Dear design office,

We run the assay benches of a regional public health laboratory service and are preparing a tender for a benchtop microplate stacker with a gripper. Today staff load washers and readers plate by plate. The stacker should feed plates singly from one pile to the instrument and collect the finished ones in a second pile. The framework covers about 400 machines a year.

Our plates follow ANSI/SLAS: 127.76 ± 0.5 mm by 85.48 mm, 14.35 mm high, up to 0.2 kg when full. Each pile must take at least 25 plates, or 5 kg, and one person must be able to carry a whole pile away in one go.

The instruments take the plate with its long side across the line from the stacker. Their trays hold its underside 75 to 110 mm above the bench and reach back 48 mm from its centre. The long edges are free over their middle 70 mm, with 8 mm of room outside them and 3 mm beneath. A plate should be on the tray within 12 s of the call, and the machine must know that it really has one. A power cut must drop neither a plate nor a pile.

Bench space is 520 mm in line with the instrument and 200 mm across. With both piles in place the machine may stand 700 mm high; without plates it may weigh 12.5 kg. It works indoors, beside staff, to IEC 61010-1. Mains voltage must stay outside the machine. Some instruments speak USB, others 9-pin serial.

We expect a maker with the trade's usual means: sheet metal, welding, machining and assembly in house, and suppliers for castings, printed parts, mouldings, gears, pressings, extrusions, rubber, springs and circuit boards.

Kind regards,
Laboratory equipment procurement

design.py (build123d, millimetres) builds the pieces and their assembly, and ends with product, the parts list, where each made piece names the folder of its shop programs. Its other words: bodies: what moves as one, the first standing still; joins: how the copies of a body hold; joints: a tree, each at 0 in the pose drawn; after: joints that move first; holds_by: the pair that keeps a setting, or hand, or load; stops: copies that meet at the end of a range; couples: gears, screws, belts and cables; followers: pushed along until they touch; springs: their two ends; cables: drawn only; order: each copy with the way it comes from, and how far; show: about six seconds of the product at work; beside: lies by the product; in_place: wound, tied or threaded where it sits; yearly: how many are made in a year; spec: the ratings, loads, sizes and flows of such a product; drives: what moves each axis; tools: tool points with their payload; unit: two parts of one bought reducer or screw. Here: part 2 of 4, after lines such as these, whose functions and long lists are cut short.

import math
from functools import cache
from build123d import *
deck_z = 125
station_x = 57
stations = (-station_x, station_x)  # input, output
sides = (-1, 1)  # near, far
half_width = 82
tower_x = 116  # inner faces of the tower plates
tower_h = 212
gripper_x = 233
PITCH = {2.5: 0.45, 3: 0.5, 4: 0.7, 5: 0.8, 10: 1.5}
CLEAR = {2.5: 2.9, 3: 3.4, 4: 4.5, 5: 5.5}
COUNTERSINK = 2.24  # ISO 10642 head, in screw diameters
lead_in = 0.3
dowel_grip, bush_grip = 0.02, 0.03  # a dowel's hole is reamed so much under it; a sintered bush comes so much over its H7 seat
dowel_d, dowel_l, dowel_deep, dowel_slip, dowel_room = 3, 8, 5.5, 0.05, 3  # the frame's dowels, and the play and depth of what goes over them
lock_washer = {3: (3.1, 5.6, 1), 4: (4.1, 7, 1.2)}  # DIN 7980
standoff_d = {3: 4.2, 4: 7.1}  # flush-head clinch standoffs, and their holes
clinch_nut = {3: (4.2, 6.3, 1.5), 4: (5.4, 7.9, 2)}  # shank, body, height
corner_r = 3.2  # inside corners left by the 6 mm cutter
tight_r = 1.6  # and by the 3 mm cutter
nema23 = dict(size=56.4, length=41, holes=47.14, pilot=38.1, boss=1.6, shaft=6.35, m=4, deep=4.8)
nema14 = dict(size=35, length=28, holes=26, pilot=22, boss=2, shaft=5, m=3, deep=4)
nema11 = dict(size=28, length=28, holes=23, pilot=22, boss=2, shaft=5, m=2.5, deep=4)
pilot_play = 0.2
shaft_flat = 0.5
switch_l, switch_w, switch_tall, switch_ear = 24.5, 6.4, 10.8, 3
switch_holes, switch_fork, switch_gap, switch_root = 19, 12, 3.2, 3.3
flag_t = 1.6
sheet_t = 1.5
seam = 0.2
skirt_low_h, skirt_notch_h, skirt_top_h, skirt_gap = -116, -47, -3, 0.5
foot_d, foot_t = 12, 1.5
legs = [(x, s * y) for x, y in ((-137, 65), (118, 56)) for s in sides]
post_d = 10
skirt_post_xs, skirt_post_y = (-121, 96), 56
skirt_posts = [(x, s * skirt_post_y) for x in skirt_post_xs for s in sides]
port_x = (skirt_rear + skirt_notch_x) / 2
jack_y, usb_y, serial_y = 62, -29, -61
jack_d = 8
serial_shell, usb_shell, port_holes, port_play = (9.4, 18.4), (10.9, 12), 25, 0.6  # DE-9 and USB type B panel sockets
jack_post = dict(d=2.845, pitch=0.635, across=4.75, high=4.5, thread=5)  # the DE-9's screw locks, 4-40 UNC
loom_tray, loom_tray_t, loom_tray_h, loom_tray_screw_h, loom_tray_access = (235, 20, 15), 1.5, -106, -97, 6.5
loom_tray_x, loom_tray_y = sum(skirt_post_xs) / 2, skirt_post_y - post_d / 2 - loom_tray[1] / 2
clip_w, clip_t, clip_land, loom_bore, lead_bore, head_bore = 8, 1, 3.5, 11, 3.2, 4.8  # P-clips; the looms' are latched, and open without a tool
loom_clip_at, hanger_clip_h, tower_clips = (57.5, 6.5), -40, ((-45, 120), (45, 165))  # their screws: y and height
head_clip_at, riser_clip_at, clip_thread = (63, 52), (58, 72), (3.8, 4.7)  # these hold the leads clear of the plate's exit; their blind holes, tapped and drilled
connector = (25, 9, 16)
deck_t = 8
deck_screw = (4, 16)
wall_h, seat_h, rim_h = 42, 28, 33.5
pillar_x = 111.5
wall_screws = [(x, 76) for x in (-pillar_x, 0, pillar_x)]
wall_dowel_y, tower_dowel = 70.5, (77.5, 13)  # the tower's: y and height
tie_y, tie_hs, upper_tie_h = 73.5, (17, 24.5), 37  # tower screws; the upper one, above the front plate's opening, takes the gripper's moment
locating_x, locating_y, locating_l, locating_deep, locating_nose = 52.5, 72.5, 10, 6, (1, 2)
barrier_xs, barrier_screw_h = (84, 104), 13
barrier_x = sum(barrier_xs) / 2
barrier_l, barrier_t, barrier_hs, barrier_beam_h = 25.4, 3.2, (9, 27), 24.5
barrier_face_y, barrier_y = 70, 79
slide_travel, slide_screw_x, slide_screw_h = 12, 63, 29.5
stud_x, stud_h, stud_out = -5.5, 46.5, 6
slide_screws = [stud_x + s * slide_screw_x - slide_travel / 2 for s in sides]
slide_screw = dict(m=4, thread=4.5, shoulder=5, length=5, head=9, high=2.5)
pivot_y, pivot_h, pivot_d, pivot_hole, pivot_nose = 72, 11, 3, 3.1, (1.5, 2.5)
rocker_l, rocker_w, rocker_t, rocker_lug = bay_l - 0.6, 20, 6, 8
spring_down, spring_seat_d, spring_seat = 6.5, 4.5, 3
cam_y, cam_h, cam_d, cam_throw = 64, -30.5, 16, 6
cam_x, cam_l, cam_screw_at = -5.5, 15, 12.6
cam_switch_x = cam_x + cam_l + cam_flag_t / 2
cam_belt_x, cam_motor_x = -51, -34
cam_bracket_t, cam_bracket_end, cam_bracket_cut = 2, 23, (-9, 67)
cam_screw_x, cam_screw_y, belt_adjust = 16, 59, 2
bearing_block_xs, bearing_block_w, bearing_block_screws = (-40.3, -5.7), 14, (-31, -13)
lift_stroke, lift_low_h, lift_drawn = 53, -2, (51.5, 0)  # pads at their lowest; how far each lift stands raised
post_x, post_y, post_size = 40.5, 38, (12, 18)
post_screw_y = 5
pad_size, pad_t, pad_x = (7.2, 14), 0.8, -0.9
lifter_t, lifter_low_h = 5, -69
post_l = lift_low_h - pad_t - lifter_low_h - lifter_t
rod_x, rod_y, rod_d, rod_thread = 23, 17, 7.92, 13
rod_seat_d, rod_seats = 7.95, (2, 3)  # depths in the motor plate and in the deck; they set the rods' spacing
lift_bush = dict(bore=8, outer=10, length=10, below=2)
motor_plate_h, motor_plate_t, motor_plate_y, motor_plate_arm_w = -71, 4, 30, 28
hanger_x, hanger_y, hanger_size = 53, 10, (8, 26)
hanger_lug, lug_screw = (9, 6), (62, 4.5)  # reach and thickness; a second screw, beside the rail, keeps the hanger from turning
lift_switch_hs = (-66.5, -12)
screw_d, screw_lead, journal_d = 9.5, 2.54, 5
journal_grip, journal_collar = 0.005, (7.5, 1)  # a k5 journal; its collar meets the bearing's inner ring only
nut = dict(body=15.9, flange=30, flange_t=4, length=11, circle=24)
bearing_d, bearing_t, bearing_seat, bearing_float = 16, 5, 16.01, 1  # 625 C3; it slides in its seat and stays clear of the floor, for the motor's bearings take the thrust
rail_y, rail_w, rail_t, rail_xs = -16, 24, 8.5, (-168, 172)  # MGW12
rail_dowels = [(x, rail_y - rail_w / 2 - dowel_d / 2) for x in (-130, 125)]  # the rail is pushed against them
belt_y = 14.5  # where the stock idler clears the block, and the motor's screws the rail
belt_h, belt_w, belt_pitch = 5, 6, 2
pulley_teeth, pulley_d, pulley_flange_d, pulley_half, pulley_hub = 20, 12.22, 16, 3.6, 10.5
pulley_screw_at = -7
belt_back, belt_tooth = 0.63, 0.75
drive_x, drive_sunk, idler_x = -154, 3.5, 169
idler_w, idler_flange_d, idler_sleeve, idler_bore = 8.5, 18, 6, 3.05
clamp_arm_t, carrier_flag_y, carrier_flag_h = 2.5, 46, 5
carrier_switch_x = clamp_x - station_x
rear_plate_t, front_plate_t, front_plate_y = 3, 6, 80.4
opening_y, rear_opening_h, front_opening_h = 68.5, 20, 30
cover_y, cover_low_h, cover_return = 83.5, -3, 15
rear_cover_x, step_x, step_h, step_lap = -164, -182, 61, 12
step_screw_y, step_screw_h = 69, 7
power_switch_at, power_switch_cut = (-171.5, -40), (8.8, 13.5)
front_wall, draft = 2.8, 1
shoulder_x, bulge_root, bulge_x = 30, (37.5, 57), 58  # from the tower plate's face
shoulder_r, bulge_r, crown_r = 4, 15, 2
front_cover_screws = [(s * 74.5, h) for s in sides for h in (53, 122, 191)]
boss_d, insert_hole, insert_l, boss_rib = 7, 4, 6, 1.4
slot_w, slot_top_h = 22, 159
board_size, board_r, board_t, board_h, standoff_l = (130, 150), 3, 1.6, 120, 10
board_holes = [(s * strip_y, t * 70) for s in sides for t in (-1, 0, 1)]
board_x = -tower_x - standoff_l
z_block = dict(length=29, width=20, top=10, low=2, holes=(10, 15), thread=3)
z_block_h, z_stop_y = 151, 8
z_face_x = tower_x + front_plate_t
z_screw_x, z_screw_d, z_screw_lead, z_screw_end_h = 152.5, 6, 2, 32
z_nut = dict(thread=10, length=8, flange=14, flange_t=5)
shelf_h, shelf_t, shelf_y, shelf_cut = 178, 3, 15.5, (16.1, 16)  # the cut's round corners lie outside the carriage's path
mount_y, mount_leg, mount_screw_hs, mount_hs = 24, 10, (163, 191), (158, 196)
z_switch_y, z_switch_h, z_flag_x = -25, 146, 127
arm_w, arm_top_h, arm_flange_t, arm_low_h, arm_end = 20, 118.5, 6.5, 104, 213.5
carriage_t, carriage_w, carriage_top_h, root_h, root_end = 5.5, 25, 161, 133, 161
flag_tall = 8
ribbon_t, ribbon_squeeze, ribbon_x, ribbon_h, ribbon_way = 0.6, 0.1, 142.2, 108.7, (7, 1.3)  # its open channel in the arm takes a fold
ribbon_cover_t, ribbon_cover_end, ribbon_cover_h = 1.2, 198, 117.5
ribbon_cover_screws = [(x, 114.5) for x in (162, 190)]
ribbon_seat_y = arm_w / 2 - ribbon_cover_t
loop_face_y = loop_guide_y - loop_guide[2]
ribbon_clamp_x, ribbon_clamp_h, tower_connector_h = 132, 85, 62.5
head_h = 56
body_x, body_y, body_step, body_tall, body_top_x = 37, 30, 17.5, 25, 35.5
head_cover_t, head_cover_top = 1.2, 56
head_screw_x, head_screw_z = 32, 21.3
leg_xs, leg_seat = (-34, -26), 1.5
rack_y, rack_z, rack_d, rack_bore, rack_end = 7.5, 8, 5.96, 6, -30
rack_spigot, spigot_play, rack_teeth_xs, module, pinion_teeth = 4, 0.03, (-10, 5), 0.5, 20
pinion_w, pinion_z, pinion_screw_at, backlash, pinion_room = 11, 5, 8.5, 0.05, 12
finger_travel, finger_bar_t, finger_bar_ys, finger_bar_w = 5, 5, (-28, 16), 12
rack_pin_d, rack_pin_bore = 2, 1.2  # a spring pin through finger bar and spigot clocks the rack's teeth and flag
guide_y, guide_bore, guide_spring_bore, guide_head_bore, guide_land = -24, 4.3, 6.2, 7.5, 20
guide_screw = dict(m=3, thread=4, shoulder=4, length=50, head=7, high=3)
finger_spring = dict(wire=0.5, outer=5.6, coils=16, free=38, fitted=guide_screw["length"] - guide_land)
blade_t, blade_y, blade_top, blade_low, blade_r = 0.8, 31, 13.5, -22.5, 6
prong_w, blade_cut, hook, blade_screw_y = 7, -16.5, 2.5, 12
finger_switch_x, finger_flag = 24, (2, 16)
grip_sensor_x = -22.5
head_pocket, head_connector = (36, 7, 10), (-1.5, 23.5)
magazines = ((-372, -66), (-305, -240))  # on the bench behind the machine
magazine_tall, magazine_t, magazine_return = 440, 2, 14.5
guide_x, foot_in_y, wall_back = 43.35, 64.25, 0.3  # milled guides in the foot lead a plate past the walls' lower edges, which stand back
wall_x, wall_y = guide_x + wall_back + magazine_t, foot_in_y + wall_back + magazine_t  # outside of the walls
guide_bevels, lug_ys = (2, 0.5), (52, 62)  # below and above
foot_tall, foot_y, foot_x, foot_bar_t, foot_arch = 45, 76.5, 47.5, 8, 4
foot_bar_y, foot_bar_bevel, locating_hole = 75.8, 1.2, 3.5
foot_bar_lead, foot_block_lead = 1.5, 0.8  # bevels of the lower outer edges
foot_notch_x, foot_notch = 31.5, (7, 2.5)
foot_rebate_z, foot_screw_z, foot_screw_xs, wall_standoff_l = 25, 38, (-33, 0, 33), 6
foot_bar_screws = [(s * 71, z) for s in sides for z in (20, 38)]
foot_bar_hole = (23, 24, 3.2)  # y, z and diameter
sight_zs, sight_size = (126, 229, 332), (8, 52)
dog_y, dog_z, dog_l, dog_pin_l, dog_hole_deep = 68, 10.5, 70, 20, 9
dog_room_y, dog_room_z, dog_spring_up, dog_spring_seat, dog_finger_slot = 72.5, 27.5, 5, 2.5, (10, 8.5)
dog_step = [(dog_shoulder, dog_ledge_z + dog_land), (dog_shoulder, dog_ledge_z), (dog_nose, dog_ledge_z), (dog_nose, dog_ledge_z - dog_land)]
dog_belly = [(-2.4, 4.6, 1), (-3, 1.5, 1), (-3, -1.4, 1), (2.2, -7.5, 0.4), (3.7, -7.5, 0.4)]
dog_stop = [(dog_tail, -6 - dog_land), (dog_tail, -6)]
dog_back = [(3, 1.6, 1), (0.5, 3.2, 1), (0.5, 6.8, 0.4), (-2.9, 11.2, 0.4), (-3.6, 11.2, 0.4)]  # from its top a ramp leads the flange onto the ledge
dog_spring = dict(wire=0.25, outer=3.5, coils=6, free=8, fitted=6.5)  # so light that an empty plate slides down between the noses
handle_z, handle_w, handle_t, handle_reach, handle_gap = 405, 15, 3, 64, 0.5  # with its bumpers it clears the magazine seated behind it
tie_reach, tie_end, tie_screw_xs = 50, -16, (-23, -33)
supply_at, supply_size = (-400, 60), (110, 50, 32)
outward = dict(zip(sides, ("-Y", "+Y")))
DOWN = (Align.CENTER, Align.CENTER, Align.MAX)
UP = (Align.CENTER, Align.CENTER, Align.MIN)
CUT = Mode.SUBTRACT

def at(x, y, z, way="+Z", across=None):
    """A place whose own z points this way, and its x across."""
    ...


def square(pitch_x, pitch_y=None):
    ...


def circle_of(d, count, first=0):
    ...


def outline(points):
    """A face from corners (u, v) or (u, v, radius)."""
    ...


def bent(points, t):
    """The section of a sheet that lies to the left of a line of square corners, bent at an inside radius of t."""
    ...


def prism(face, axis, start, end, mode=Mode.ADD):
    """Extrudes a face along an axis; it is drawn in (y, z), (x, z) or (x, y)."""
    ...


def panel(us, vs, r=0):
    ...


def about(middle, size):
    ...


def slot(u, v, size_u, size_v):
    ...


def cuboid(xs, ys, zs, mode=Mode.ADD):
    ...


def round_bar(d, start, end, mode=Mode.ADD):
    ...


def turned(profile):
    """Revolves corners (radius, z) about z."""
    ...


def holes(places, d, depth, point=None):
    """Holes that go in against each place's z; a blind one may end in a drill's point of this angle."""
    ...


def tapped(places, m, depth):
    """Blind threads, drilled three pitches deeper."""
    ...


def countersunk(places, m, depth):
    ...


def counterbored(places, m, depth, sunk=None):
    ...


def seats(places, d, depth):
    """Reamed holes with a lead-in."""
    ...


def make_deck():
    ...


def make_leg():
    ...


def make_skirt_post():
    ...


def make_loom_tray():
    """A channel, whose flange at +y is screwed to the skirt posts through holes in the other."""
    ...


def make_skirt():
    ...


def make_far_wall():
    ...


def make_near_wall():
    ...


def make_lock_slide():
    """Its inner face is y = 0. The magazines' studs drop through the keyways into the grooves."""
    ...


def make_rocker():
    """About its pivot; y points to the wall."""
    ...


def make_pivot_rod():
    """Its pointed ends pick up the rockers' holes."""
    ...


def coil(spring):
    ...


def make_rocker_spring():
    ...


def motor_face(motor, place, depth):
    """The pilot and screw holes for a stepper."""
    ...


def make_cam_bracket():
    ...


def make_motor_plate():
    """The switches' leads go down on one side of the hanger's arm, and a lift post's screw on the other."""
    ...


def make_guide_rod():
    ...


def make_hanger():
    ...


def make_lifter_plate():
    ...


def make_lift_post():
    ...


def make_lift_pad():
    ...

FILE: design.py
def make_step_cover():
    t, y = sheet_t, cover_y - sheet_t - seam
    with BuildPart() as cover:
        prism(bent([(rear_cover_x + t, step_h + step_lap), (rear_cover_x + t, step_h), (step_x, step_h), (step_x, cover_low_h)], t), "Y", -y, y)
        for s in sides:  # the lap is spot welded inside the rear cover
            cuboid((rear_cover_x - t, rear_cover_x + 2 * t), (s * (cover_y - 3 * t), s * y), (step_h - t, step_h + step_lap), CUT)
        cuboid(*(about(middle, size) for middle, size in zip(power_switch_at, power_switch_cut)), (step_h - t, step_h), CUT)
        holes([at(step_x, s * step_screw_y, step_screw_h, "-X") for s in sides], CLEAR[4], t)
    return cover.part


@cache
def front_cover_body(inset):
    """The front cover's outside, or with an inset its inside; x = 0 is its open back, and all faces lean by the draft."""
    lean, behind = math.tan(math.radians(draft)), -10
    root, shoulder_y = bulge_root, cover_y - shoulder_x * lean
    with BuildSketch() as plan:
        with BuildLine():
            Polyline((root[0], root[1]), (shoulder_x, shoulder_y), (behind, cover_y - behind * lean), (behind, behind * lean - cover_y), (shoulder_x, -shoulder_y), (root[0], -root[1]))
            ThreePointArc((root[0], -root[1]), (bulge_x, 0), root)
        make_face()
        fillet(plan.vertices().filter_by_position(Axis.X, shoulder_x - 1, shoulder_x + 1), shoulder_r)
        fillet(plan.vertices().filter_by_position(Axis.X, root[0] - 1, root[0] + 1), bulge_r)
        if inset:
            offset(amount=-inset, kind=Kind.INTERSECTION)
    with BuildPart() as body:
        extrude(Plane.XY.offset(cover_low_h - 5) * plan.sketch, amount=tower_h + 15, dir=(0, 0, 1))
        split(bisect_by=Plane((0, 0, tower_h - inset), z_dir=(lean, 0, 1)), keep=Keep.BOTTOM)
        fillet([e for e in body.faces().sort_by(Axis.Z)[-1].edges() if e.center().X > 0], 1 if inset else crown_r)
        split(bisect_by=Plane((0, 0, cover_low_h), z_dir=(-lean, 0, 1)), keep=Keep.TOP)
        split(bisect_by=Plane.YZ, keep=Keep.TOP)
    return body.part


def make_front_cover():
    lean = math.tan(math.radians(draft))
    with BuildPart() as bosses:
        for y, h in front_cover_screws:
            with Locations(at(front_plate_t, y, h, "+X")):
                Cone(boss_d / 2, boss_d / 2 + shoulder_x * lean / 2, shoulder_x, align=UP)
            root = boss_rib + shoulder_x * lean
            rib = [(front_plate_t + 1, h - boss_rib / 2), (shoulder_x + front_plate_t, h - root / 2), (shoulder_x + front_plate_t, h + root / 2), (front_plate_t + 1, h + boss_rib / 2)]
            prism(outline(rib), "Y", *sorted((y, math.copysign(cover_y, y))))
        add(front_cover_body(front_wall / 4), mode=Mode.INTERSECT)
    with BuildPart() as cover:
        add(front_cover_body(0))
        add(front_cover_body(front_wall), mode=CUT)
        add(bosses.part)
        half = [(slot_w / 2, slot_top_h, 4), (slot_w / 2, front_opening_h, 2), (opening_y, front_opening_h, 4), (opening_y, cover_low_h - 5, 0)]
        prism(outline(half + [(-y, h, r) for y, h, r in half[::-1]]), "X", front_plate_t, bulge_x + 1, CUT)
        places = [at(front_plate_t, y, h, "-X") for y, h in front_cover_screws]
        holes(places, insert_hole, insert_l + 1)
        with Locations(*places):
            Cone(insert_hole / 2 - 0.5, insert_hole / 2 - 0.2, shoulder_x - front_plate_t - front_wall, align=DOWN, mode=CUT)
    return cover.part


# ---- Gripper slide


def make_motor_mount():
    """Its back, on the tower plate, is x = 0; the block and the carriage pass behind the motor."""
    axis_x, outer_y, inner_y = z_screw_x - z_face_x, mount_y + mount_leg / 2, mount_y - mount_leg / 2
    front = axis_x + shelf_y
    with BuildPart() as mount:
        half = [(shelf_cut[0], shelf_cut[1], corner_r), (0, shelf_cut[1]), (0, outer_y), (2 * mount_leg, outer_y, 5), (front, shelf_y, 2)]
        prism(outline(half + [(p[0], -p[1], *p[2:]) for p in half[::-1]]), "Z", shelf_h - shelf_t, shelf_h)
        for s in sides:
            cuboid((0, mount_leg), (s * inner_y, s * outer_y), mount_hs)
        motor_face(nema11, at(axis_x, 0, shelf_h), shelf_t)
        holes([at(0, s * mount_y, h, "-X") for s in sides for h in mount_screw_hs], 4, mount_leg)
    return mount.part


def make_gripper_bracket():
    back = z_face_x + z_block["top"]
    front, flange_h, leg = back + carriage_t, arm_top_h - arm_flange_t, [gripper_x + x for x in leg_xs]
    foot_h = head_h + body_tall - leg_seat
    with BuildPart() as bracket:
        side = [(back, arm_low_h), (leg[0], arm_low_h, corner_r), (leg[0], foot_h), (leg[1], foot_h), (leg[1], flange_h + seam, tight_r), (arm_end, flange_h + seam), (arm_end, arm_top_h),
                (root_end, arm_top_h, corner_r), (root_end, root_h), (front, root_h, corner_r), (front, carriage_top_h), (back, carriage_top_h)]
        prism(outline(side), "Y", -arm_w / 2, arm_w / 2)
        cuboid((back, front), about(0, carriage_w), (arm_low_h, carriage_top_h))
        flag_ys, flag_hs = about(z_switch_y, flag_t), (arm_low_h, arm_low_h + flag_tall)  # home flag
        cuboid((front - 2.5, front), (flag_ys[0], 0), flag_hs)
        cuboid((z_flag_x, front), flag_ys, flag_hs)
        # The ribbon comes down a shallow groove, where its cover clamps it, and is folded into a channel along the arm
        prism(panel((front, ribbon_cover_end), (head_h, ribbon_cover_h), tight_r), "Y", ribbon_seat_y, arm_w / 2, CUT)
        cuboid((front, ribbon_x + ribbon_way[0] / 2), (ribbon_seat_y - ribbon_t + ribbon_squeeze, arm_w / 2), (ribbon_h, carriage_top_h), CUT)
        prism(panel((front, gripper_x), about(ribbon_h, ribbon_way[0]), tight_r), "Y", ribbon_seat_y - ribbon_way[1], arm_w / 2, CUT)
        tapped([at(x, ribbon_seat_y, h, "+Y") for x, h in ribbon_cover_screws], 3, 6)
        holes([at(z_screw_x, 0, root_h)], z_nut["thread"] - PITCH[10], root_h - arm_low_h)
        holes([at(z_screw_x, 0, root_h)], z_nut["thread"], z_nut["length"] + 3)
        countersunk([at(front, y, z_block_h + h, "+X") for h, y in square(*z_block["holes"])], 3, carriage_t)
        tapped([at(sum(leg) / 2, 0, foot_h, "-Z")], 4, 9)
    return bracket.part


def make_ribbon_cover():
    """Its inner face is y = 0."""
    xs = (z_face_x + z_block["top"] + carriage_t + seam, ribbon_cover_end - seam)
    with BuildPart() as cover:
        prism(panel(xs, (arm_low_h, ribbon_cover_h - seam), tight_r), "Y", 0, ribbon_cover_t)
        holes([at(x, ribbon_cover_t, h, "+Y") for x, h in ribbon_cover_screws], 3.2, ribbon_cover_t)
    return cover.part


# ---- Gripper head


def make_gripper_body():
    """The front finger's bores, and the rear finger's half a turn from them."""
    with BuildPart() as body:
        cuboid(about(0, 2 * body_x), about(0, 2 * body_y), (0, body_step))
        cuboid(about(0, 2 * body_top_x), about(0, 2 * body_y), (body_step, body_tall))
        for turn in (Rot(), Rot(Z=180)):
            seats([turn * at(body_x, rack_y, rack_z, "+X")], rack_bore, 2 * body_x)
            holes([turn * at(body_x, guide_y, rack_z, "+X")], guide_bore, guide_land)
            far_end = turn * at(-body_x, guide_y, rack_z, "-X")
            holes([far_end], guide_spring_bore, 2 * body_x - guide_land)
            holes([far_end], guide_head_bore, 2 * body_x - guide_screw["length"] + finger_travel)  # its floor is the open stop
            tapped([turn * at(s * head_screw_x, body_y, head_screw_z, "+Y") for s in sides], 4, 6.5)
        prism(panel(about(0, head_pocket[0]), about(2.5 + head_pocket[1] / 2 - body_y, head_pocket[1]), corner_r), "Z", body_tall - head_pocket[2], body_tall, CUT)
        holes([at(0, 0, body_tall)], nema14["pilot"] + pilot_play, nema14["boss"] + 0.5)
        holes([at(0, 0, body_tall)], pinion_room, body_tall)
        counterbored([at(x, y, 0, "-Z") for x, y in square(nema14["holes"])], 3, body_tall)
        prism(panel((leg_xs[0] - 5, leg_xs[1] + 2), about(0, arm_w + 0.1), tight_r), "Z", body_tall - leg_seat, body_tall, CUT)
        counterbored([at(sum(leg_xs) / 2, 0, 0, "-Z")], 4, body_tall)
        holes([at(grip_sensor_x, 0, body_tall)], 5, body_tall)
        prism(panel((finger_switch_x - switch_w / 2 - 2, finger_switch_x + finger_travel + 2), about(rack_y, switch_fork + 1), tight_r), "Z", body_tall + switch_ear - switch_tall - 0.5, body_tall, CUT)
        prism(slot(finger_switch_x + finger_travel / 2, rack_y, finger_travel + 4, 3.2), "Z", rack_z, body_tall, CUT)
        tapped([at(finger_switch_x, rack_y + s * switch_holes / 2, body_tall) for s in sides], 3, 7)
    return body.part


def make_gripper_cover():
    t, top = head_cover_t, head_cover_top
    y, end_y = body_y + 0.1 + t, body_y - 0.1
    with BuildPart() as cover:  # its corners stay open
        prism(bent([(y, body_step), (y, top), (-y, top), (-y, body_step)], t), "X", -body_x, body_x)
        cuboid((-body_x, 2 * t - body_x), (-y, y), (top - 2 * t, top), CUT)
        cuboid((body_x - 2 * t, body_x), (-y, y), (top - 2 * t, top), CUT)
        prism(bent([(body_x, body_step), (body_x, top), (-body_x, top), (-body_x, body_step)], t), "Y", 2 * t - y, y - 2 * t)
        for s in sides:
            cuboid((s * (body_x - t), s * body_x), (-end_y, end_y), (body_step, top - 2 * t))
        cuboid((-body_x, arm_end - gripper_x + 0.3), about(0, arm_w + 0.6), (body_step, top), CUT)  # passes the bracket from above
        holes([at(s * head_screw_x, v * y, head_screw_z, way) for s in sides for v, way in zip(sides, ("-Y", "+Y"))], CLEAR[4], t)
    return cover.part


def make_finger_bar():
    with BuildPart() as bar:
        prism(panel(finger_bar_ys, about(rack_z, finger_bar_w), 1), "X", 0, finger_bar_t)
        seats([at(0, rack_y, rack_z, "-X")], rack_spigot, finger_bar_t)
        holes([at(finger_bar_t / 2, rack_y, rack_z + finger_bar_w / 2)], rack_pin_d, finger_bar_w)
        holes([at(0, y, rack_z, "-X") for y in (guide_y, -blade_screw_y, blade_screw_y)], 3, finger_bar_t)
    return bar.part


def make_finger():
    """Its back, on the finger bar, is x = 0; the hooks go under the plate's long edge."""
    t = blade_t
    with BuildPart() as finger:
        prism(bent([(-hook, blade_low), (t, blade_low), (t, blade_top)], t), "Y", -blade_y, blade_y)
        prism(outline([(-blade_y, blade_low), (blade_y, blade_low), (blade_y, blade_top, blade_r), (-blade_y, blade_top, blade_r)]), "X", -hook, t, Mode.INTERSECT)
        prism(panel(about(0, 2 * (blade_y - prong_w)), (blade_low - 2, blade_cut), 1), "X", -hook, t, CUT)
        holes([at(t, s * blade_screw_y, rack_z, "+X") for s in sides], CLEAR[3], t)
    return finger.part


def make_rack():
    """Along z, with its teeth toward -y."""
    r, tooth, slope = rack_d / 2, math.pi * module, math.tan(math.radians(20))
    pitch_y, spigot = module * pinion_teeth / 2 - rack_y, (rack_spigot - spigot_play) / 2
    end = body_x + finger_bar_t - seam
    gap = lambda depth: (tooth / 2 + backlash) / 2 - depth * slope
    with BuildPart() as rack:
        turned([(0, rack_end), (r - lead_in, rack_end), (r, rack_end + lead_in), (r, body_x), (spigot, body_x), (spigot, end - lead_in), (spigot - lead_in, end), (0, end)])
        for k in range(*rack_teeth_xs):
            corners = [(pitch_y + depth, k * tooth + s * gap(depth)) for s, depth in ((-1, -2 * module), (-1, 1.25 * module), (1, 1.25 * module), (1, -2 * module))]
            prism(outline(corners), "X", -r, r, CUT)
        holes([at(r, 0, finger_switch_x, "+X")], finger_flag[0] - dowel_grip, rack_d)
        holes([at(r, 0, body_x + finger_bar_t / 2, "+X")], rack_pin_d, rack_d)
    return rack.part


def make_pinion():
    pitch_r = module * pinion_teeth / 2
    base, tip, root = pitch_r * math.cos(math.radians(20)), pitch_r + module, pitch_r - 1.25 * module
    involute = lambda r: math.tan(math.acos(base / r)) - math.acos(base / r)
    half = lambda r: (math.pi * module / 2 - backlash) / (2 * pitch_r) + involute(pitch_r) - involute(max(r, base))
    polar = lambda r, a: (r * math.cos(a), r * math.sin(a))
    step = 2 * math.pi / pinion_teeth
    with BuildPart() as pinion:
        with BuildSketch():
            with BuildLine():
                for a in (k * step for k in range(pinion_teeth)):
                    for s in sides:
                        Line(polar(root, a + s * half(root)), polar(base, a + s * half(base)))
                        ThreePointArc(*(polar(r, a + s * half(r)) for r in (base, pitch_r, tip)))
                    ThreePointArc(*(polar(tip, a + s * half(tip)) for s in (-1, 0, 1)))
                    ThreePointArc(polar(root, a + half(root)), polar(root, a + step / 2), polar(root, a + step - half(root)))
            make_face()
        extrude(amount=pinion_w)
        seats([at(0, 0, pinion_w)], nema14["shaft"], pinion_w)
        holes([at(tip, 0, pinion_screw_at, "+X")], 2.5, tip)  # set screw, above the racks
    return pinion.part


def make_finger_spring():
    return coil(finger_spring)


# ---- Magazines


def guide_section(face, low, top):
    """The corners of a plate guide from its top to its bottom, bevelled at both."""
    below, above = guide_bevels
    return [(face + above, top), (face, top - above), (face, low + below), (face + below, low)]


def make_foot_block():
    """The short side of a magazine's foot, which houses a dog."""
    with BuildPart() as foot:
        prism(outline([(foot_y - foot_block_lead, 0), (foot_y, foot_block_lead), (foot_y, foot_tall), (wall_y, foot_tall), (wall_y, foot_rebate_z), *guide_section(foot_in_y, 0, foot_rebate_z)]), "X", -foot_x, foot_x)
        prism(panel(about(0, dog_l + 0.6), (-foot_tall, dog_room_z), 2.2), "Y", foot_in_y, dog_room_y, CUT)
        for x, (w, high) in ((0, dog_finger_slot), (-foot_notch_x, foot_notch), (foot_notch_x, foot_notch)):
            prism(panel(about(x, w), (-foot_tall, high), 2.2), "Y", foot_in_y, foot_y, CUT)
        holes([at(0, dog_room_y, dog_z + dog_spring_up, "-Y")], dog_spring["outer"] + 0.5, dog_spring_seat)
        holes([at(s * stud_x, foot_y, stud_h - seat_h, "+Y") for s in sides], 4, foot_y - dog_room_y)
        counterbored([at(x, foot_y, foot_screw_z, "+Y") for x in foot_screw_xs], 3, foot_y - foot_in_y, sunk=2)
        holes([at(x, wall_y, foot_screw_z, "-Y") for x in foot_screw_xs], 5, wall_standoff_l - magazine_t + 0.5)  # the wall's standoffs don't bottom
        for s, way in zip(sides, ("-X", "+X")):
            holes([at(s * foot_x, dog_y, dog_z, way)], pivot_d - dowel_grip, foot_x - dog_l / 2)
            tapped([at(s * foot_x, y, z, way) for y, z in foot_bar_screws if y > 0], 3, 7)
    return foot.part

def make_foot_bar():
    with BuildPart() as bar:
        half = [(opening_y, foot_arch, corner_r), (opening_y, 0, 0), (foot_bar_y, 0, 0), (foot_bar_y, foot_tall, 1)]
        prism(outline(half + [(-y, z, r) for y, z, r in half[::-1]]), "X", 0, foot_bar_t)
        prism(outline([(foot_bar_t - foot_bar_lead, 0), (foot_bar_t, 0), (foot_bar_t, foot_bar_lead)]), "Y", -foot_bar_y, foot_bar_y, CUT)
        for s in sides:
            corner = [(foot_bar_t, s * foot_bar_y), (foot_bar_t - foot_bar_bevel, s * foot_bar_y), (foot_bar_t, s * (foot_bar_y - foot_bar_bevel))]
            prism(outline(corner), "Z", 0, foot_tall, CUT)  # clears the seat's round corner
            top = foot_rebate_z - seam
            prism(outline([(0, foot_arch), (0, top), *guide_section(guide_x - foot_x, foot_arch, top)]), "Y", *sorted(s * y for y in lug_ys))
        countersunk([at(foot_bar_t, y, z, "+X") for y, z in foot_bar_screws], 3, foot_bar_t)
        holes([at(foot_bar_t, s * foot_bar_hole[0], foot_bar_hole[1], "+X") for s in sides], foot_bar_hole[2], foot_bar_t)
        holes([at(locating_x - foot_x, s * locating_y, 0, "-Z") for s in sides], locating_hole, locating_l - locating_deep + 1, point=140)
    return bar.part


def make_dog():
    """About its pivot; y points away from the plates, whose weight on the ledge turns it shut."""
    with BuildPart() as dog:
        prism(outline(dog_step + dog_belly + dog_stop + dog_back), "X", -dog_l / 2, dog_l / 2)
        holes([at(s * dog_l / 2, 0, 0, way) for s, way in zip(sides, ("-X", "+X"))], pivot_hole, dog_hole_deep, point=140)
    return dog.part


def make_dog_spring():
    return coil(dog_spring)


def make_magazine_wall():
    """Its studs and standoffs are clinched in flush, so that nothing catches a plate."""
    with BuildPart() as wall:
        prism(bent([(wall_x, wall_y - magazine_return), (wall_x, wall_y), (-wall_x, wall_y), (-wall_x, wall_y - magazine_return)], magazine_t), "Z", foot_rebate_z, magazine_tall)
        for z in sight_zs:
            prism(slot(0, z, *sight_size), "Y", wall_y - magazine_t, wall_y, CUT)
        holes([at(x, wall_y, foot_screw_z, "+Y") for x in foot_screw_xs], standoff_d[3], magazine_t)
        holes([at(s * x, wall_y, handle_z - handle_w, "+Y") for x in tie_screw_xs for s in sides], 3, magazine_t)
        holes([at(0, wall_y, handle_z, "+Y")], standoff_d[4], magazine_t)
    return wall.part


def strap(end, reach, y, t):
    """A U of strip round the back of a magazine, open toward +x."""
    prism(bent([(end, y), (-reach, y), (-reach, -y), (end, -y)], t), "Z", -handle_w / 2, handle_w / 2)


def make_top_tie():
    y = wall_y + magazine_t
    with BuildPart() as tie:
        strap(tie_end, tie_reach, y, magazine_t)
        holes([at(x, y, 0, "+Y") for x in tie_screw_xs], CLEAR[3], 2 * y)
    return tie.part


def make_handle():
    y = wall_y + handle_gap + handle_t
    with BuildPart() as handle:
        strap(handle_w / 2, handle_reach, y, handle_t)
        prism(panel((-2 * handle_reach, handle_w / 2), about(0, handle_w), handle_w / 2), "Y", -y, y, Mode.INTERSECT)
        holes([at(0, y, 0, "+Y")], standoff_d[4] + 0.4, 2 * y)
    return handle.part


def make_controller_board():
    with BuildPart() as board:
        prism(panel(about(0, board_size[0]), about(0, board_size[1]), board_r), "Z", 0, board_t)
        holes([at(u, v, board_t) for u, v in board_holes], 3.2, board_t)
    return board.part


# ---- Bought parts


def socket_in(across, top, deep):
    with BuildSketch(Plane.XY.offset(top)) as hexagon:
        RegularPolygon(across / 2, 6, major_radius=False)
    extrude(hexagon.sketch, amount=-deep, mode=CUT)


@cache
def make_screw(name):
    """A metric screw by its standard's name, such as ISO4762 M3x8."""
    kind, size = name.split()
    m, length = (float(v) for v in size[1:].split("x"))
    r, tip = m / 2, 0.12 * m
    shank = [(0, -length), (r - tip, -length), (r, tip - length)]
    with BuildPart() as screw:
        if kind == "ISO4762":
            head = {2.5: 4.5, 3: 5.5, 4: 7, 5: 8.5}[m] / 2
            turned(shank + [(r, 0), (head, 0), (head, 0.9 * m), (head - 0.1 * m, m), (0, m)])
            socket_in(0.8 * m, m, 0.55 * m)
        elif kind == "ISO7380":
            head, high = 0.95 * m, 0.55 * m
            turned(shank + [(r, 0), (head, 0), (head, 0.3 * high, 0.2 * high), (0.55 * head, high, high), (0, high)])
            socket_in(0.63 * m, high, 0.6 * high)
        elif kind == "ISO10642":
            head = COUNTERSINK * r
            turned(shank + [(r, r - head), (head, 0), (0, 0)])
            socket_in(0.63 * m, 0, 0.44 * m)
        else:
            turned(shank + [(r, 0), (0, 0)])
            socket_in(m / 2, 0, m / 2)
    return screw.part


def make_cross_screw(m, length):
    """ISO 7046, countersunk with a cross recess."""
    r, head, tip = m / 2, 1.05 * m, 0.12 * m
    with BuildPart() as screw:
        turned([(0, -length), (r - tip, -length), (r, tip - length), (r, r - COUNTERSINK * r), (head, head - COUNTERSINK * r), (head, 0), (0, 0)])
        wing = outline([(-0.55 * m, 0), (-0.15 * m, -0.55 * m), (0.15 * m, -0.55 * m), (0.55 * m, 0)])
        for axis in "XY":
            prism(wing, axis, *about(0, 0.2 * m), CUT)
    return screw.part


@cache
def make_ring(bore, outer, length):
    """Washers, bushes, bearing rings and standoffs, standing on z = 0."""
    with BuildPart() as ring:
        round_bar(outer, 0, length)
        round_bar(bore, 0, length, CUT)
    return ring.part


def make_insert():
    with BuildPart() as insert:
        round_bar(insert_hole, -insert_l, 0)
        round_bar(3, -insert_l, 0, CUT)
    return insert.part


@cache
def make_dowel(d, length):
    with BuildPart() as dowel:
        turned([(0, 0), (0.4 * d, 0), (d / 2, 0.1 * d), (d / 2, length - 0.1 * d), (0.4 * d, length), (0, length)])
    return dowel.part


def make_spring_pin():
    r, bore, length = rack_pin_d / 2, rack_pin_bore / 2, finger_bar_w
    with BuildPart() as pin:
        turned([(bore, 0), (r - 0.15, 0), (r, 0.45), (r, length - 0.45), (r - 0.15, length), (bore, length)])
    return pin.part


def make_locating_pin():
    r, (tip, taper) = dowel_d / 2, locating_nose
    with BuildPart() as pin:
        turned([(0, 0), (r - lead_in, 0), (r, lead_in), (r, locating_l - taper), (tip / 2, locating_l), (0, locating_l)])
    return pin.part


@cache
def make_shoulder_screw(m, thread, shoulder, length, head, high):
    """z = 0 is the foot of its shoulder."""
    with BuildPart() as screw:
        top = length + high
        turned([(0, -thread), (m / 2, -thread), (m / 2, 0), (shoulder / 2, 0), (shoulder / 2, length), (head / 2, length), (head / 2, top, 0.5), (0, top)])
        cuboid((-head, head), about(0, 1), (top - high / 2, top), CUT)
    return screw.part


@cache
def make_nut(m, across, high):
    with BuildPart() as hexagon:
        with BuildSketch():
            RegularPolygon(across / 2, 6, major_radius=False)
            Circle(m / 2, mode=CUT)
        extrude(amount=high)
    return hexagon.part


@cache
def make_clinch_nut(m):
    shank, body, high = clinch_nut[m]
    with BuildPart() as clinch:
        turned([(m / 2, -0.9), (shank / 2, -0.9), (shank / 2, 0), (body / 2, 0), (body / 2, high), (m / 2, high)])
    return clinch.part


@cache
def make_clinch_stud(m, length):
    with BuildPart() as stud:
        turned([(0, 0), (m / 2, 0), (m / 2, length - 0.12 * m), (0.38 * m, length), (0, length)])
    return stud.part


@cache
def make_stepper(size, length, holes_at, pilot, boss, shaft, m, deep):
    """The case, with its face on z = 0. Small frames are tapped; the NEMA 23 is bolted through its flange."""
    half, corner = size / 2, 0.09 * size
    eight = [p for a in range(4) for p in (Vector(half, half - corner).rotate(Axis.Z, 90 * a), Vector(half - corner, half).rotate(Axis.Z, 90 * a))]
    with BuildPart() as case:
        prism(outline([(p.X, p.Y) for p in eight]) if m < 4 else panel((-half, half), (-half, half), 4), "Z", -length, 0)
        round_bar(pilot, 0, boss)
        round_bar(shaft + 0.06, -length, boss, CUT)
        places = [at(x, y, 0) for x, y in square(holes_at)]
        if m < 4:
            holes(places, m, deep)
        else:
            holes(places, 5, deep)
            for x, y in square(size):
                prism(panel(about(x, 19), about(y, 19), 4), "Z", -length, -deep, CUT)
    return case.part


def stepper(motor):
    return make_stepper(*motor.values())


def make_rotor(motor, front, rear=0):
    d, back = motor["shaft"], -motor["length"] - rear
    with BuildPart() as rotor:
        round_bar(d, back, front)
        for zs in [(motor["boss"] + 2, front)] + [(back, -motor["length"] - 2)] * bool(rear):
            cuboid((d / 2 - shaft_flat, d), (-d, d), zs, CUT)
    return rotor.part


def make_lift_screw():
    top = -deck_t - (motor_plate_h - motor_plate_t)
    with BuildPart() as screw:
        round_bar(nema23["shaft"], -nema23["length"], nema23["boss"] + 0.2)
        round_bar(screw_d, nema23["boss"] + 0.2, top - journal_collar[1])
        round_bar(journal_collar[0], top - journal_collar[1], top)
        r, end = (journal_d + journal_grip) / 2, top + bearing_t
        turned([(0, top), (r, top), (r, end - 1), (r - 0.6, end), (0, end)])  # the journal, with a lead-in for its bearing
        cuboid(about(0, screw_d), about(0, 1), about(-nema23["length"], 3), CUT)  # a screwdriver winds the lift down through the skirt's floor
    return screw.part


def make_lift_nut():
    with BuildPart() as part:
        round_bar(nut["flange"], -nut["flange_t"], 0)
        round_bar(nut["body"], 0, nut["length"] - nut["flange_t"])
        round_bar(screw_d + 0.1, -nut["flange_t"], nut["length"], CUT)
        holes([at(x, y, 0) for x, y in circle_of(nut["circle"], 3, 90)], 3, nut["flange_t"])
    return part.part


def make_slide_screw():
    with BuildPart() as screw:
        round_bar(nema11["shaft"], -nema11["length"], nema11["boss"] + 0.2)
        round_bar(z_screw_d, nema11["boss"] + 0.2, shelf_h - z_screw_end_h)
    return screw.part


def make_slide_nut():
    with BuildPart() as part:
        round_bar(z_nut["flange"], 0, z_nut["flange_t"])
        round_bar(z_nut["thread"], -z_nut["length"], 0)
        round_bar(z_screw_d + 0.1, -z_nut["length"], z_nut["flange_t"], CUT)
    return part.part


def rail_section(w, t, play=0):
    """A profile rail with a ball groove in each side."""
    groove = t - 2.5
    half = [(w / 2 + play, 0), (w / 2 + play, groove - 1 + play), (w / 2 - 0.8 + play, groove), (w / 2 + play, groove + 1 - play), (w / 2 + play, t + play)]
    return outline(half + [(-y, z) for y, z in half[::-1]])


def make_rail(w, t, ends, places, m, bore):
    with BuildPart() as rail:
        prism(rail_section(w, t), "X", *ends)
        holes([at(x, 0, t) for x in places], CLEAR[m], t)
        holes([at(x, 0, t) for x in places], *bore)
    return rail.part


def make_rail_block(size, w, t):
    with BuildPart() as carriage:
        cuboid(about(0, size["length"]), about(0, size["width"]), (size["low"], size["top"]))
        prism(rail_section(w, t, 0.04), "X", *about(0, size["length"]), CUT)
        holes([at(x, y, size["top"]) for x, y in square(*size["holes"])], 3, size["thread"])
    return carriage.part


@cache
def make_pulley(hub=True, flange=True):
    """GT2, 20 teeth; the belt runs at z = 0. Without its hub it is the idler's wheel; without its outer flange a belt slides on."""
    end, flange_d = (pulley_half + 1, pulley_flange_d) if hub else (idler_w / 2, idler_flange_d)
    with BuildPart() as pulley:
        with BuildSketch(Plane.XY.offset(-pulley_half)):
            Circle(pulley_d / 2)
            with PolarLocations(pulley_d / 2 - 0.2, pulley_teeth):
                Circle(0.55, mode=CUT)
        extrude(amount=2 * pulley_half)
        if flange:
            round_bar(flange_d, pulley_half, end)
        round_bar(flange_d, -pulley_hub if hub else -end, -pulley_half)
        round_bar(nema11["shaft"] if hub else idler_sleeve + 0.06, -pulley_hub, end, CUT)
        if hub:
            holes([at(pulley_flange_d / 2, 0, pulley_screw_at, "+X")], 3, pulley_flange_d / 2)
    return pulley.part


@cache
def make_belt(centres):
    """GT2, along x from one pulley at the origin; its teeth are drawn on the straight runs only"""
    r = pulley_d / 2
    with BuildPart() as belt:
        with BuildSketch(Plane.XY.offset(-belt_w / 2)):
            add(slot(centres / 2, 0, centres + pulley_d + 2 * belt_back, pulley_d + 2 * belt_back))
            flanks = ((-0.6, 0), (-0.35, belt_tooth), (0.35, belt_tooth), (0.6, 0))
            run = [(x + dx, r - deep) for x in range(2 * belt_pitch, centres - belt_pitch, belt_pitch) for dx, deep in flanks]
            add(outline([(-r, r, r), *run, (centres + r, r, r), (centres + r, -r, r), *((x, -y) for x, y in run[::-1]), (-r, -r, r)]), mode=CUT)
        extrude(amount=belt_w)
    return belt.part


@cache
def make_slot_switch():
    with BuildPart() as switch:
        prism(panel(about(0, switch_l), about(0, switch_w), 2), "Z", 0, switch_ear)
        cuboid(about(0, switch_fork), about(0, switch_w), (0, switch_tall))
        cuboid(about(0, switch_gap), about(0, switch_w), (switch_root, switch_tall), CUT)
        holes([at(s * switch_holes / 2, 0, switch_ear) for s in sides], 3.2, switch_ear)
    return switch.part


@cache
def make_barrier():
    """One half of the light barrier; its back, in the wall's recess, is y = 0."""
    with BuildPart() as barrier:
        prism(panel(about(0, barrier_l), barrier_hs, 2), "Y", -barrier_t, 0)
        cuboid(about(0, 8), (barrier_face_y - barrier_y, -barrier_t), about(barrier_beam_h, 5))
        holes([at(x - barrier_x, 0, barrier_screw_h, "+Y") for x in barrier_xs], 3, barrier_t)
    return barrier.part


@cache
def make_snap_in(d, flange, high, deep, t=sheet_t):
    """A hole plug or lamp that snaps into sheet; the sheet's face is z = 0."""
    r = d / 2
    with BuildPart() as plug:
        turned([(0, -deep), (r - 0.5, -deep), (r + 0.3, -t - 0.6), (r + 0.3, -t), (r - 0.05, -t), (r - 0.05, 0), (flange / 2, 0), (flange / 2, high, 0.8 * high), (0, high)])
        if d > 10:
            round_bar(d - 2.4, -deep, 0, CUT)
    return plug.part


def make_power_switch():
    w, l = (size - 0.1 for size in power_switch_cut)
    with BuildPart() as switch:
        cuboid(about(0, w), about(0, l), (-12, 0))
        cuboid(about(0, w + 1.8), about(0, l + 1.6), (0, 1.5))
        prism(outline([(-5, 1.5), (5, 1.5), (5, 4.5), (0, 2.5), (-5, 2)]), "X", -3, 3)
        prism(outline([(-l / 2 - 0.4, -sheet_t), (l / 2 + 0.4, -sheet_t), (l / 2, -6), (-l / 2, -6)]), "X", -2, 2)
    return switch.part


def make_jack():
    with BuildPart() as jack:
        turned([(0, -13), (3.25, -13), (3.25, -8), (jack_d / 2, -8), (jack_d / 2, 0), (5, 0), (5, 2), (2.8, 2), (2.8, -7), (0, -7)])
    return jack.part


def make_supply_plug():
    with BuildPart() as plug:
        turned([(0, -7), (2.8, -7), (2.8, 2), (5, 2), (5, 20), (2.5, 28), (0, 28)])
    return plug.part


def make_port(shell, out, screw):
    """A panel socket behind the sheet, whose inner face is z = 0."""
    with BuildPart() as port:
        prism(panel(about(0, shell[0] + 3), about(0, port_holes + 6), 2), "Z", -3.5, 0)
        prism(panel(about(0, shell[0]), about(0, shell[1]), 1), "Z", -12, out)
        prism(panel(about(0, shell[0] - 1.4), about(0, shell[1] - 1.4), 1), "Z", out - 6, out, CUT)
        holes([at(0, s * port_holes / 2, 0) for s in sides], screw, 3.5)
    return port.part


def make_jack_post():
    """Its hexagon stands on z = 0."""
    with BuildPart() as post:
        add(make_nut(jack_post["d"], jack_post["across"], jack_post["high"]))
        round_bar(jack_post["d"], -jack_post["thread"], 0.5)
    return post.part


def clip_loop(bore):
    """The middle of a P-clip's loop, from the foot of its screw."""
    return Pos(clip_land + clip_t + bore / 2, 0, clip_t + bore / 2)


@cache
def make_clip(bore):
    with BuildPart() as clip:
        cuboid((-clip_w / 2, clip_loop(bore).position.X), about(0, clip_w), (0, 2 * clip_t))
        with Locations(clip_loop(bore) * Rot(X=90)):
            Cylinder(bore / 2 + clip_t, clip_w)
            Cylinder(bore / 2, clip_w, mode=CUT)
        holes([at(0, 0, 2 * clip_t)], CLEAR[3], 2 * clip_t)
    return clip.part


def make_ribbon_clamp():
    middle = ribbon_x - ribbon_clamp_x
    with BuildPart() as clamp:
        prism(panel((-clip_w / 2, middle + ribbon_way[0] / 2 + clip_t), about(0, clip_w), 1), "Z", 0, 2 * clip_t)
        cuboid(about(middle, ribbon_way[0]), about(0, clip_w), (0, ribbon_t - ribbon_squeeze), CUT)
        holes([at(0, 0, 2 * clip_t)], CLEAR[3], 2 * clip_t)
    return clamp.part


def make_connector():
    """Socket and latched plug, mated along x; only the socket's half stands on z = 0."""
    length, w, tall = connector
    with BuildPart() as pair:
        cuboid((-length / 6, length / 2), about(0, w), (0, tall))
        cuboid((-length / 2, 0), about(0, w - 2), (1, tall - 1))
        cuboid((-length / 2, 0), about(0, w / 3), (tall - 1, tall + 1.5))
    return pair.part


@cache
def make_foot(d, t):
    with BuildPart() as foot:
        with Locations((0, 0, -t)):
            Cone(0.42 * d, d / 2, t, align=UP)
    return foot.part


def make_grip_sensor():
    with BuildPart() as sensor:
        round_bar(5, 0, body_tall + 2)
    return sensor.part


def make_supply():
    with BuildPart() as supply:
        Box(*supply_size, align=UP)
        fillet(supply.edges(), 3)
    return supply.part


# ---- Places


def on(x, y, h, way="+Z", across=None):
    """A place measured from the datum."""
    return at(x, y, deck_z + h, way, across)


def spot(x, y, h):
    return [x, y, deck_z + h]


# Set screws, the screws on moving parts, the slide's nut and the grip sensor go in with thread locker.
FASTENERS = {
    "Leg screw": "ISO4762 M5x12", "Skirt post screw": "ISO4762 M4x12", "Skirt screw": "ISO4762 M4x10", "Wall screw": "ISO4762 M4x14",
    "Tray screw": "ISO7380 M3x8", "Rod screw": "ISO10642 M3x10", "Hanger screw": "ISO4762 M4x12", "Lift motor screw": "ISO4762 M4x10",
    "Lift nut screw": "ISO10642 M3x8", "Post screw": "ISO4762 M3x10", "Switch screw": "ISO4762 M3x8", "Cam motor screw": "ISO4762 M2.5x5",
    "Cam bracket screw": "ISO4762 M4x14", "Pulley screw": "ISO4026 M3x5", "Cam screw": "ISO4026 M3x8", "Drive screw": "ISO4762 M3x8",
    "Rail screw": "ISO4762 M4x10", "Carrier screw": "ISO10642 M3x6", "Clamp screw": "ISO10642 M3x8", "Clamp plate screw": "ISO4762 M2.5x8",
    "Rear bar screw": "ISO4762 M3x20", "End stop screw": "ISO10642 M3x10", "Barrier screw": "ISO10642 M3x6", "Rear plate screw": "ISO10642 M3x10",
    "Front plate screw": "ISO4762 M3x12", "Rear cover screw": "ISO10642 M3x8", "Step cover screw": "ISO7380 M4x10", "Front cover screw": "ISO4762 M3x8",
    "Board screw": "ISO7380 M3x6", "Slide rail screw": "ISO4762 M3x8", "Mount screw": "ISO4762 M4x10", "Bracket screw": "ISO10642 M3x8",
    "Head screw": "ISO4762 M4x25", "Finger motor screw": "ISO4762 M3x25", "Finger screw": "ISO7380 M3x6", "Head cover screw": "ISO7380 M4x6",
    "Port screw": "ISO7380 M3x5", "Clip screw": "ISO7380 M3x6", "Stop screw": "ISO4762 M3x5", "Foot screw": "ISO10642 M3x14", "Magazine screw": "ISO7380 M3x8",
    "Handle screw": "ISO7380 M4x6", "Lock stud": "ISO4762 M4x10", "Slide motor screw": "ISO4762 M2.5x6", "Idler screw": "ISO7380 M3x16",
    "Upper plate screw": "ISO4762 M3x10", "Pinion screw": "ISO4026 M2.5x3", "Guide screw": "ISO7380 M3x8", "Ribbon screw": "ISO7380 M3x5",
    "Riser clip screw": "ISO7380 M3x5", "Lug screw": "ISO4762 M3x10",
}
lifters = [lifter_low_h + raised for raised in lift_drawn]
motor_h = motor_plate_h - motor_plate_t
carrier_x = stations[0]
slide_xs = (stud_x - slide_travel, stud_x)
head = on(gripper_x, 0, head_h)
halves = (Rot(), Rot(Z=180))
fingers = [head * turn for turn in halves]  # front, rear
stands = [Pos(x, y, 0) for x, y in magazines]
magazine_sides = [stand * turn for stand in stands for turn in halves]
slide_motor = on(z_screw_x, 0, shelf_h, "-Z")
finger_motor = head * at(0, 0, body_tall, "-Z")
carrier_motor = on(drive_x, belt_y, -deck_t)
cam_motors = [on(x + cam_motor_x, cam_y, cam_h, "-X", "-Y") for x in stations]
pulleys = [on(drive_x, belt_y, belt_h)] + [on(x + cam_belt_x, s * cam_y, cam_h, "-X", way) for x in stations for s, way in zip(sides, ("+Y", "-Y"))]
cams = [on(x + cam_x, s * cam_y, cam_h, "+X", way) for x in stations for s, way in zip(sides, ("+Y", "-Y"))]
rockers = [on(x, s * pivot_y, pivot_h) * halves[s < 0] for x in stations for s in sides]
switches = {
    **{f"{name} {end}": on(x + hanger_x - hanger_size[0] / 2, hanger_y, h, "-X") for name, x in zip(("input", "output"), stations) for end, h in zip(("home", "limit"), lift_switch_hs)},
    **{f"{name} cam home": on(x + cam_switch_x, -cam_y, -deck_t, "-Z") for name, x in zip(("input", "output"), stations)},
    "carrier home": on(carrier_switch_x, carrier_flag_y, 0, "+Z", "+Y"),
    "slide home": on(z_face_x, z_switch_y, z_switch_h, "+X"),
    "finger home": head * at(finger_switch_x, rack_y, body_tall + switch_ear, "-Z", "+Y"),
}
switch_screws = [place * (at(s * switch_holes / 2, 0, 0, "-Z") if name == "finger home" else Pos(s * switch_holes / 2, 0, switch_ear)) for name, place in switches.items() for s in sides]
ports = [on(port_x, y, skirt_notch_h + sheet_t, "-Z") for y in (serial_y, usb_y)]
jack = on(port_x, jack_y, skirt_notch_h, "-Z")
board = on(board_x, 0, board_h, "-X", "-Y")
lift_motor_bolts = [on(x + dx, y, motor_h - nema23["deep"], "-Z") for x in stations for dx, y in square(nema23["holes"])]
upper_ties = [on(z_face_x, s * tie_y, upper_tie_h, "+X") for s in sides]
tie_studs = [side * at(turn * x, wall_y - magazine_t, handle_z - handle_w, "+Y") for side, turn in zip(magazine_sides, (1, -1) * 2) for x in tie_screw_xs]
handle_pivots = [side * at(0, wall_y - magazine_t, handle_z, "+Y") for side in magazine_sides]
blade_screws = [finger * at(body_x + finger_bar_t + blade_t, s * blade_screw_y, rack_z, "+X") for finger in fingers for s in sides]
loom_trays = [on(loom_tray_x, s * loom_tray_y, loom_tray_h) * halves[s < 0] for s in sides]
loom_clips = [on(rail_xs[0], s * loom_clip_at[0], loom_clip_at[1], "+X", outward[-s]) for s in sides]
lead_clips = [*(on(x + hanger_x - hanger_size[0] / 2, hanger_y - switch_holes / 2, hanger_clip_h, "-X", "-Y") for x in stations),
              *(on(z_face_x, y, h, "+X", outward[s]) for s, (y, h) in zip(sides, tower_clips))]
riser_clips = [on(z_face_x, s * riser_clip_at[0], riser_clip_at[1], "+X", outward[s]) for s in sides]
head_clip = on(z_face_x, *head_clip_at, "+X", "-Z")
ribbon_clamp = on(ribbon_clamp_x, loop_face_y, ribbon_clamp_h, "-Y")
connectors = [on(ribbon_x, loop_face_y, tower_connector_h, "-Y", "-Z"), head * Pos(*head_connector, body_tall)]


def screws(name, places):
    return [place * make_screw(FASTENERS[name]) for place in places]


def each(part, places):
    return [place * part for place in places]


if __name__ == "__main__":
    datum = on(0, 0, 0)
    assembly = Compound(children=[
        datum * make_deck(),  # Deck-1
        *each(make_leg(), [at(x, y, foot_t) for x, y in legs]),  # Leg
        *each(make_foot(foot_d, foot_t), [at(x, y, foot_t) for x, y in legs]),  # Foot pad
        *screws("Leg screw", [on(x, y, -5.2) for x, y in legs]),  # Leg screw
        *each(make_skirt_post(), [on(x, y, skirt_low_h + sheet_t) for x, y in skirt_posts]),  # Skirt post
        *screws("Skirt post screw", [on(x, y, -4.2) for x, y in skirt_posts]),  # Skirt post screw
        *each(make_loom_tray(), loom_trays),  # Loom tray
        *screws("Tray screw", [on(x, s * (skirt_post_y - post_d / 2 - loom_tray_t), loom_tray_screw_h, outward[-s]) for s in sides for x in skirt_post_xs]),  # Tray screw
        *each(make_dowel(dowel_d, dowel_l), [*(on(x, y, -dowel_deep) for x, y in rail_dowels + square(2 * pillar_x, 2 * wall_dowel_y)), on(tower_x - dowel_deep, *tower_dowel, "+X")]),  # Dowel
        on(0, 0, skirt_low_h) * make_skirt(),  # Skirt-1
        *screws("Skirt screw", [on(x, y, skirt_low_h, "-Z") for x, y in skirt_posts]),  # Skirt screw
        jack * make_jack(),  # Supply jack-1
        jack * Pos(0, 0, -sheet_t - 2) * make_nut(jack_d, 10, 2),  # Jack nut-1
        jack * make_supply_plug(),  # Supply plug-1
        Pos(*supply_at) * make_supply(),  # Power supply-1
        ports[0] * make_port(serial_shell, sheet_t + jack_post["high"], jack_post["d"]),  # Serial socket-1
        ports[1] * make_port(usb_shell, sheet_t, 3),  # USB socket-1
        *each(make_jack_post(), [ports[0] * Pos(0, s * port_holes / 2, sheet_t) for s in sides]),  # Jack post
        *screws("Port screw", [ports[1] * Pos(0, s * port_holes / 2, sheet_t) for s in sides]),  # Port screw
        datum * make_near_wall(),  # Near wall-1
        datum * make_far_wall(),  # Far wall-1
        *screws("Wall screw", [on(x, s * y, -deck_t, "-Z") for s in sides for x, y in wall_screws]),  # Wall screw
        *each(make_locating_pin(), [on(t * (station_x - locating_x), s * locating_y, seat_h - locating_deep) for s in sides for t in sides]),  # Locating pin
        *each(make_rocker(), rockers),  # Rocker
        *each(make_rocker_spring(), [rocker * at(0, rocker_t / 2 - spring_seat, -spring_down, "+Y") for rocker in rockers]),  # Rocker spring
        *each(make_pivot_rod(), [on(0, s * pivot_y, pivot_h, "+X") for s in sides]),  # Pivot rod
        *each(make_barrier(), [on(barrier_x, s * barrier_y, 0) * halves[s < 0] for s in sides]),  # Light barrier
        *screws("Barrier screw", [on(x, s * half_width, barrier_screw_h, outward[s]) for s in sides for x in barrier_xs]),  # Barrier screw
        *each(make_lock_slide(), [on(x, s * half_width, 0) * halves[s < 0] for s, x in zip(sides, slide_xs)]),  # Lock slide
        *each(make_ring(5.3, 10, 0.5), [on(x, s * (half_width + slide_screw["length"] - 0.5), slide_screw_h, outward[s]) for s in sides for x in slide_screws]),  # Wave washer
        *each(make_shoulder_screw(**slide_screw), [on(x, s * half_width, slide_screw_h, outward[s]) for s in sides for x in slide_screws]),  # Slide screw
        *each(make_ring(9.1, bearing_d, bearing_t), [on(x, 0, -deck_t) for x in stations]),  # Bearing outer ring
        *each(make_ring(journal_d, 8.5, bearing_t), [on(x, 0, -deck_t) for x in stations]),  # Bearing inner ring
        *each(make_motor_plate(), [on(x, 0, motor_plate_h) for x in stations]),  # Motor plate
        *each(make_guide_rod(), [on(x + s * rod_x, rod_y, motor_plate_h - rod_seats[0]) for x in stations for s in sides]),  # Guide rod
        *screws("Rod screw", [on(x + s * rod_x, rod_y, motor_h, "-Z") for x in stations for s in sides]),  # Rod screw
        *each(make_hanger(), [on(x + hanger_x, hanger_y, motor_plate_h) for x in stations]),  # Hanger
        *screws("Hanger screw", [on(x + hanger_x, hanger_y, motor_h, "-Z") for x in stations]),  # Hanger screw
        *screws("Lug screw", [on(x + lug_screw[0], lug_screw[1], -3.2) for x in stations]),  # Lug screw
        *each(stepper(nema23), [on(x, 0, motor_h) for x in stations]),  # Lift motor
        *each(make_lift_screw(), [on(x, 0, motor_h) for x in stations]),  # Lift lead screw
        *each(make_lift_nut(), [on(x, 0, h) for x, h in zip(stations, lifters)]),  # Lift nut
        *each(make_ring(*lock_washer[4]), lift_motor_bolts),  # Lift motor washer
        *screws("Lift motor screw", [bolt * Pos(0, 0, lock_washer[4][2]) for bolt in lift_motor_bolts]),  # Lift motor screw
        *each(make_lifter_plate(), [on(x, 0, h) for x, h in zip(stations, lifters)]),  # Lifter plate
        *each(make_ring(lift_bush["bore"], lift_bush["outer"] + bush_grip, lift_bush["length"]), [on(x + s * rod_x, rod_y, h - lift_bush["below"]) for x, h in zip(stations, lifters) for s in sides]),  # Lift bush
        *screws("Lift nut screw", [on(x + dx, y, h + lifter_t) for x, h in zip(stations, lifters) for dx, y in circle_of(nut["circle"], 3, 90)]),  # Lift nut screw
        *each(make_lift_post(), [on(x + dx, y, h + lifter_t) * halves[dx < 0] for x, h in zip(stations, lifters) for dx, y in square(2 * post_x, 2 * post_y)]),  # Lift post
        *each(make_lift_pad(), [on(x + dx, y, h + lifter_t + post_l) for x, h in zip(stations, lifters) for dx, y in square(2 * (post_x + pad_x), 2 * post_y)]),  # Lift pad

        *screws("Post screw", [on(x + dx, y + s * post_screw_y, h, "-Z") for x, h in zip(stations, lifters) for dx, y in square(2 * post_x, 2 * post_y) for s in sides]),  # Post screw
        *each(make_cross_screw(*deck_screw), [on(x + dx, y, 0) for x in stations for dx, y in ((-rod_x, rod_y), (rod_x, rod_y), (hanger_x, hanger_y), *((v, -cam_y) for v in bearing_block_screws))]),  # Deck screw
        *each(make_slot_switch(), switches.values()),  # Slot switch
        *screws("Switch screw", switch_screws),  # Switch screw
        *each(make_cam_bracket(), [on(x, 0, 0) for x in stations]),  # Cam bracket
        *each(make_clinch_nut(4), [on(x + s * cam_screw_x, cam_screw_y, -deck_t - cam_bracket_t, "-Z") for x in stations for s in sides]),  # Bracket nut
        *each(make_ring(4.3, 9, 0.8), [on(x + s * cam_screw_x, cam_screw_y, 0) for x in stations for s in sides]),  # Bracket washer
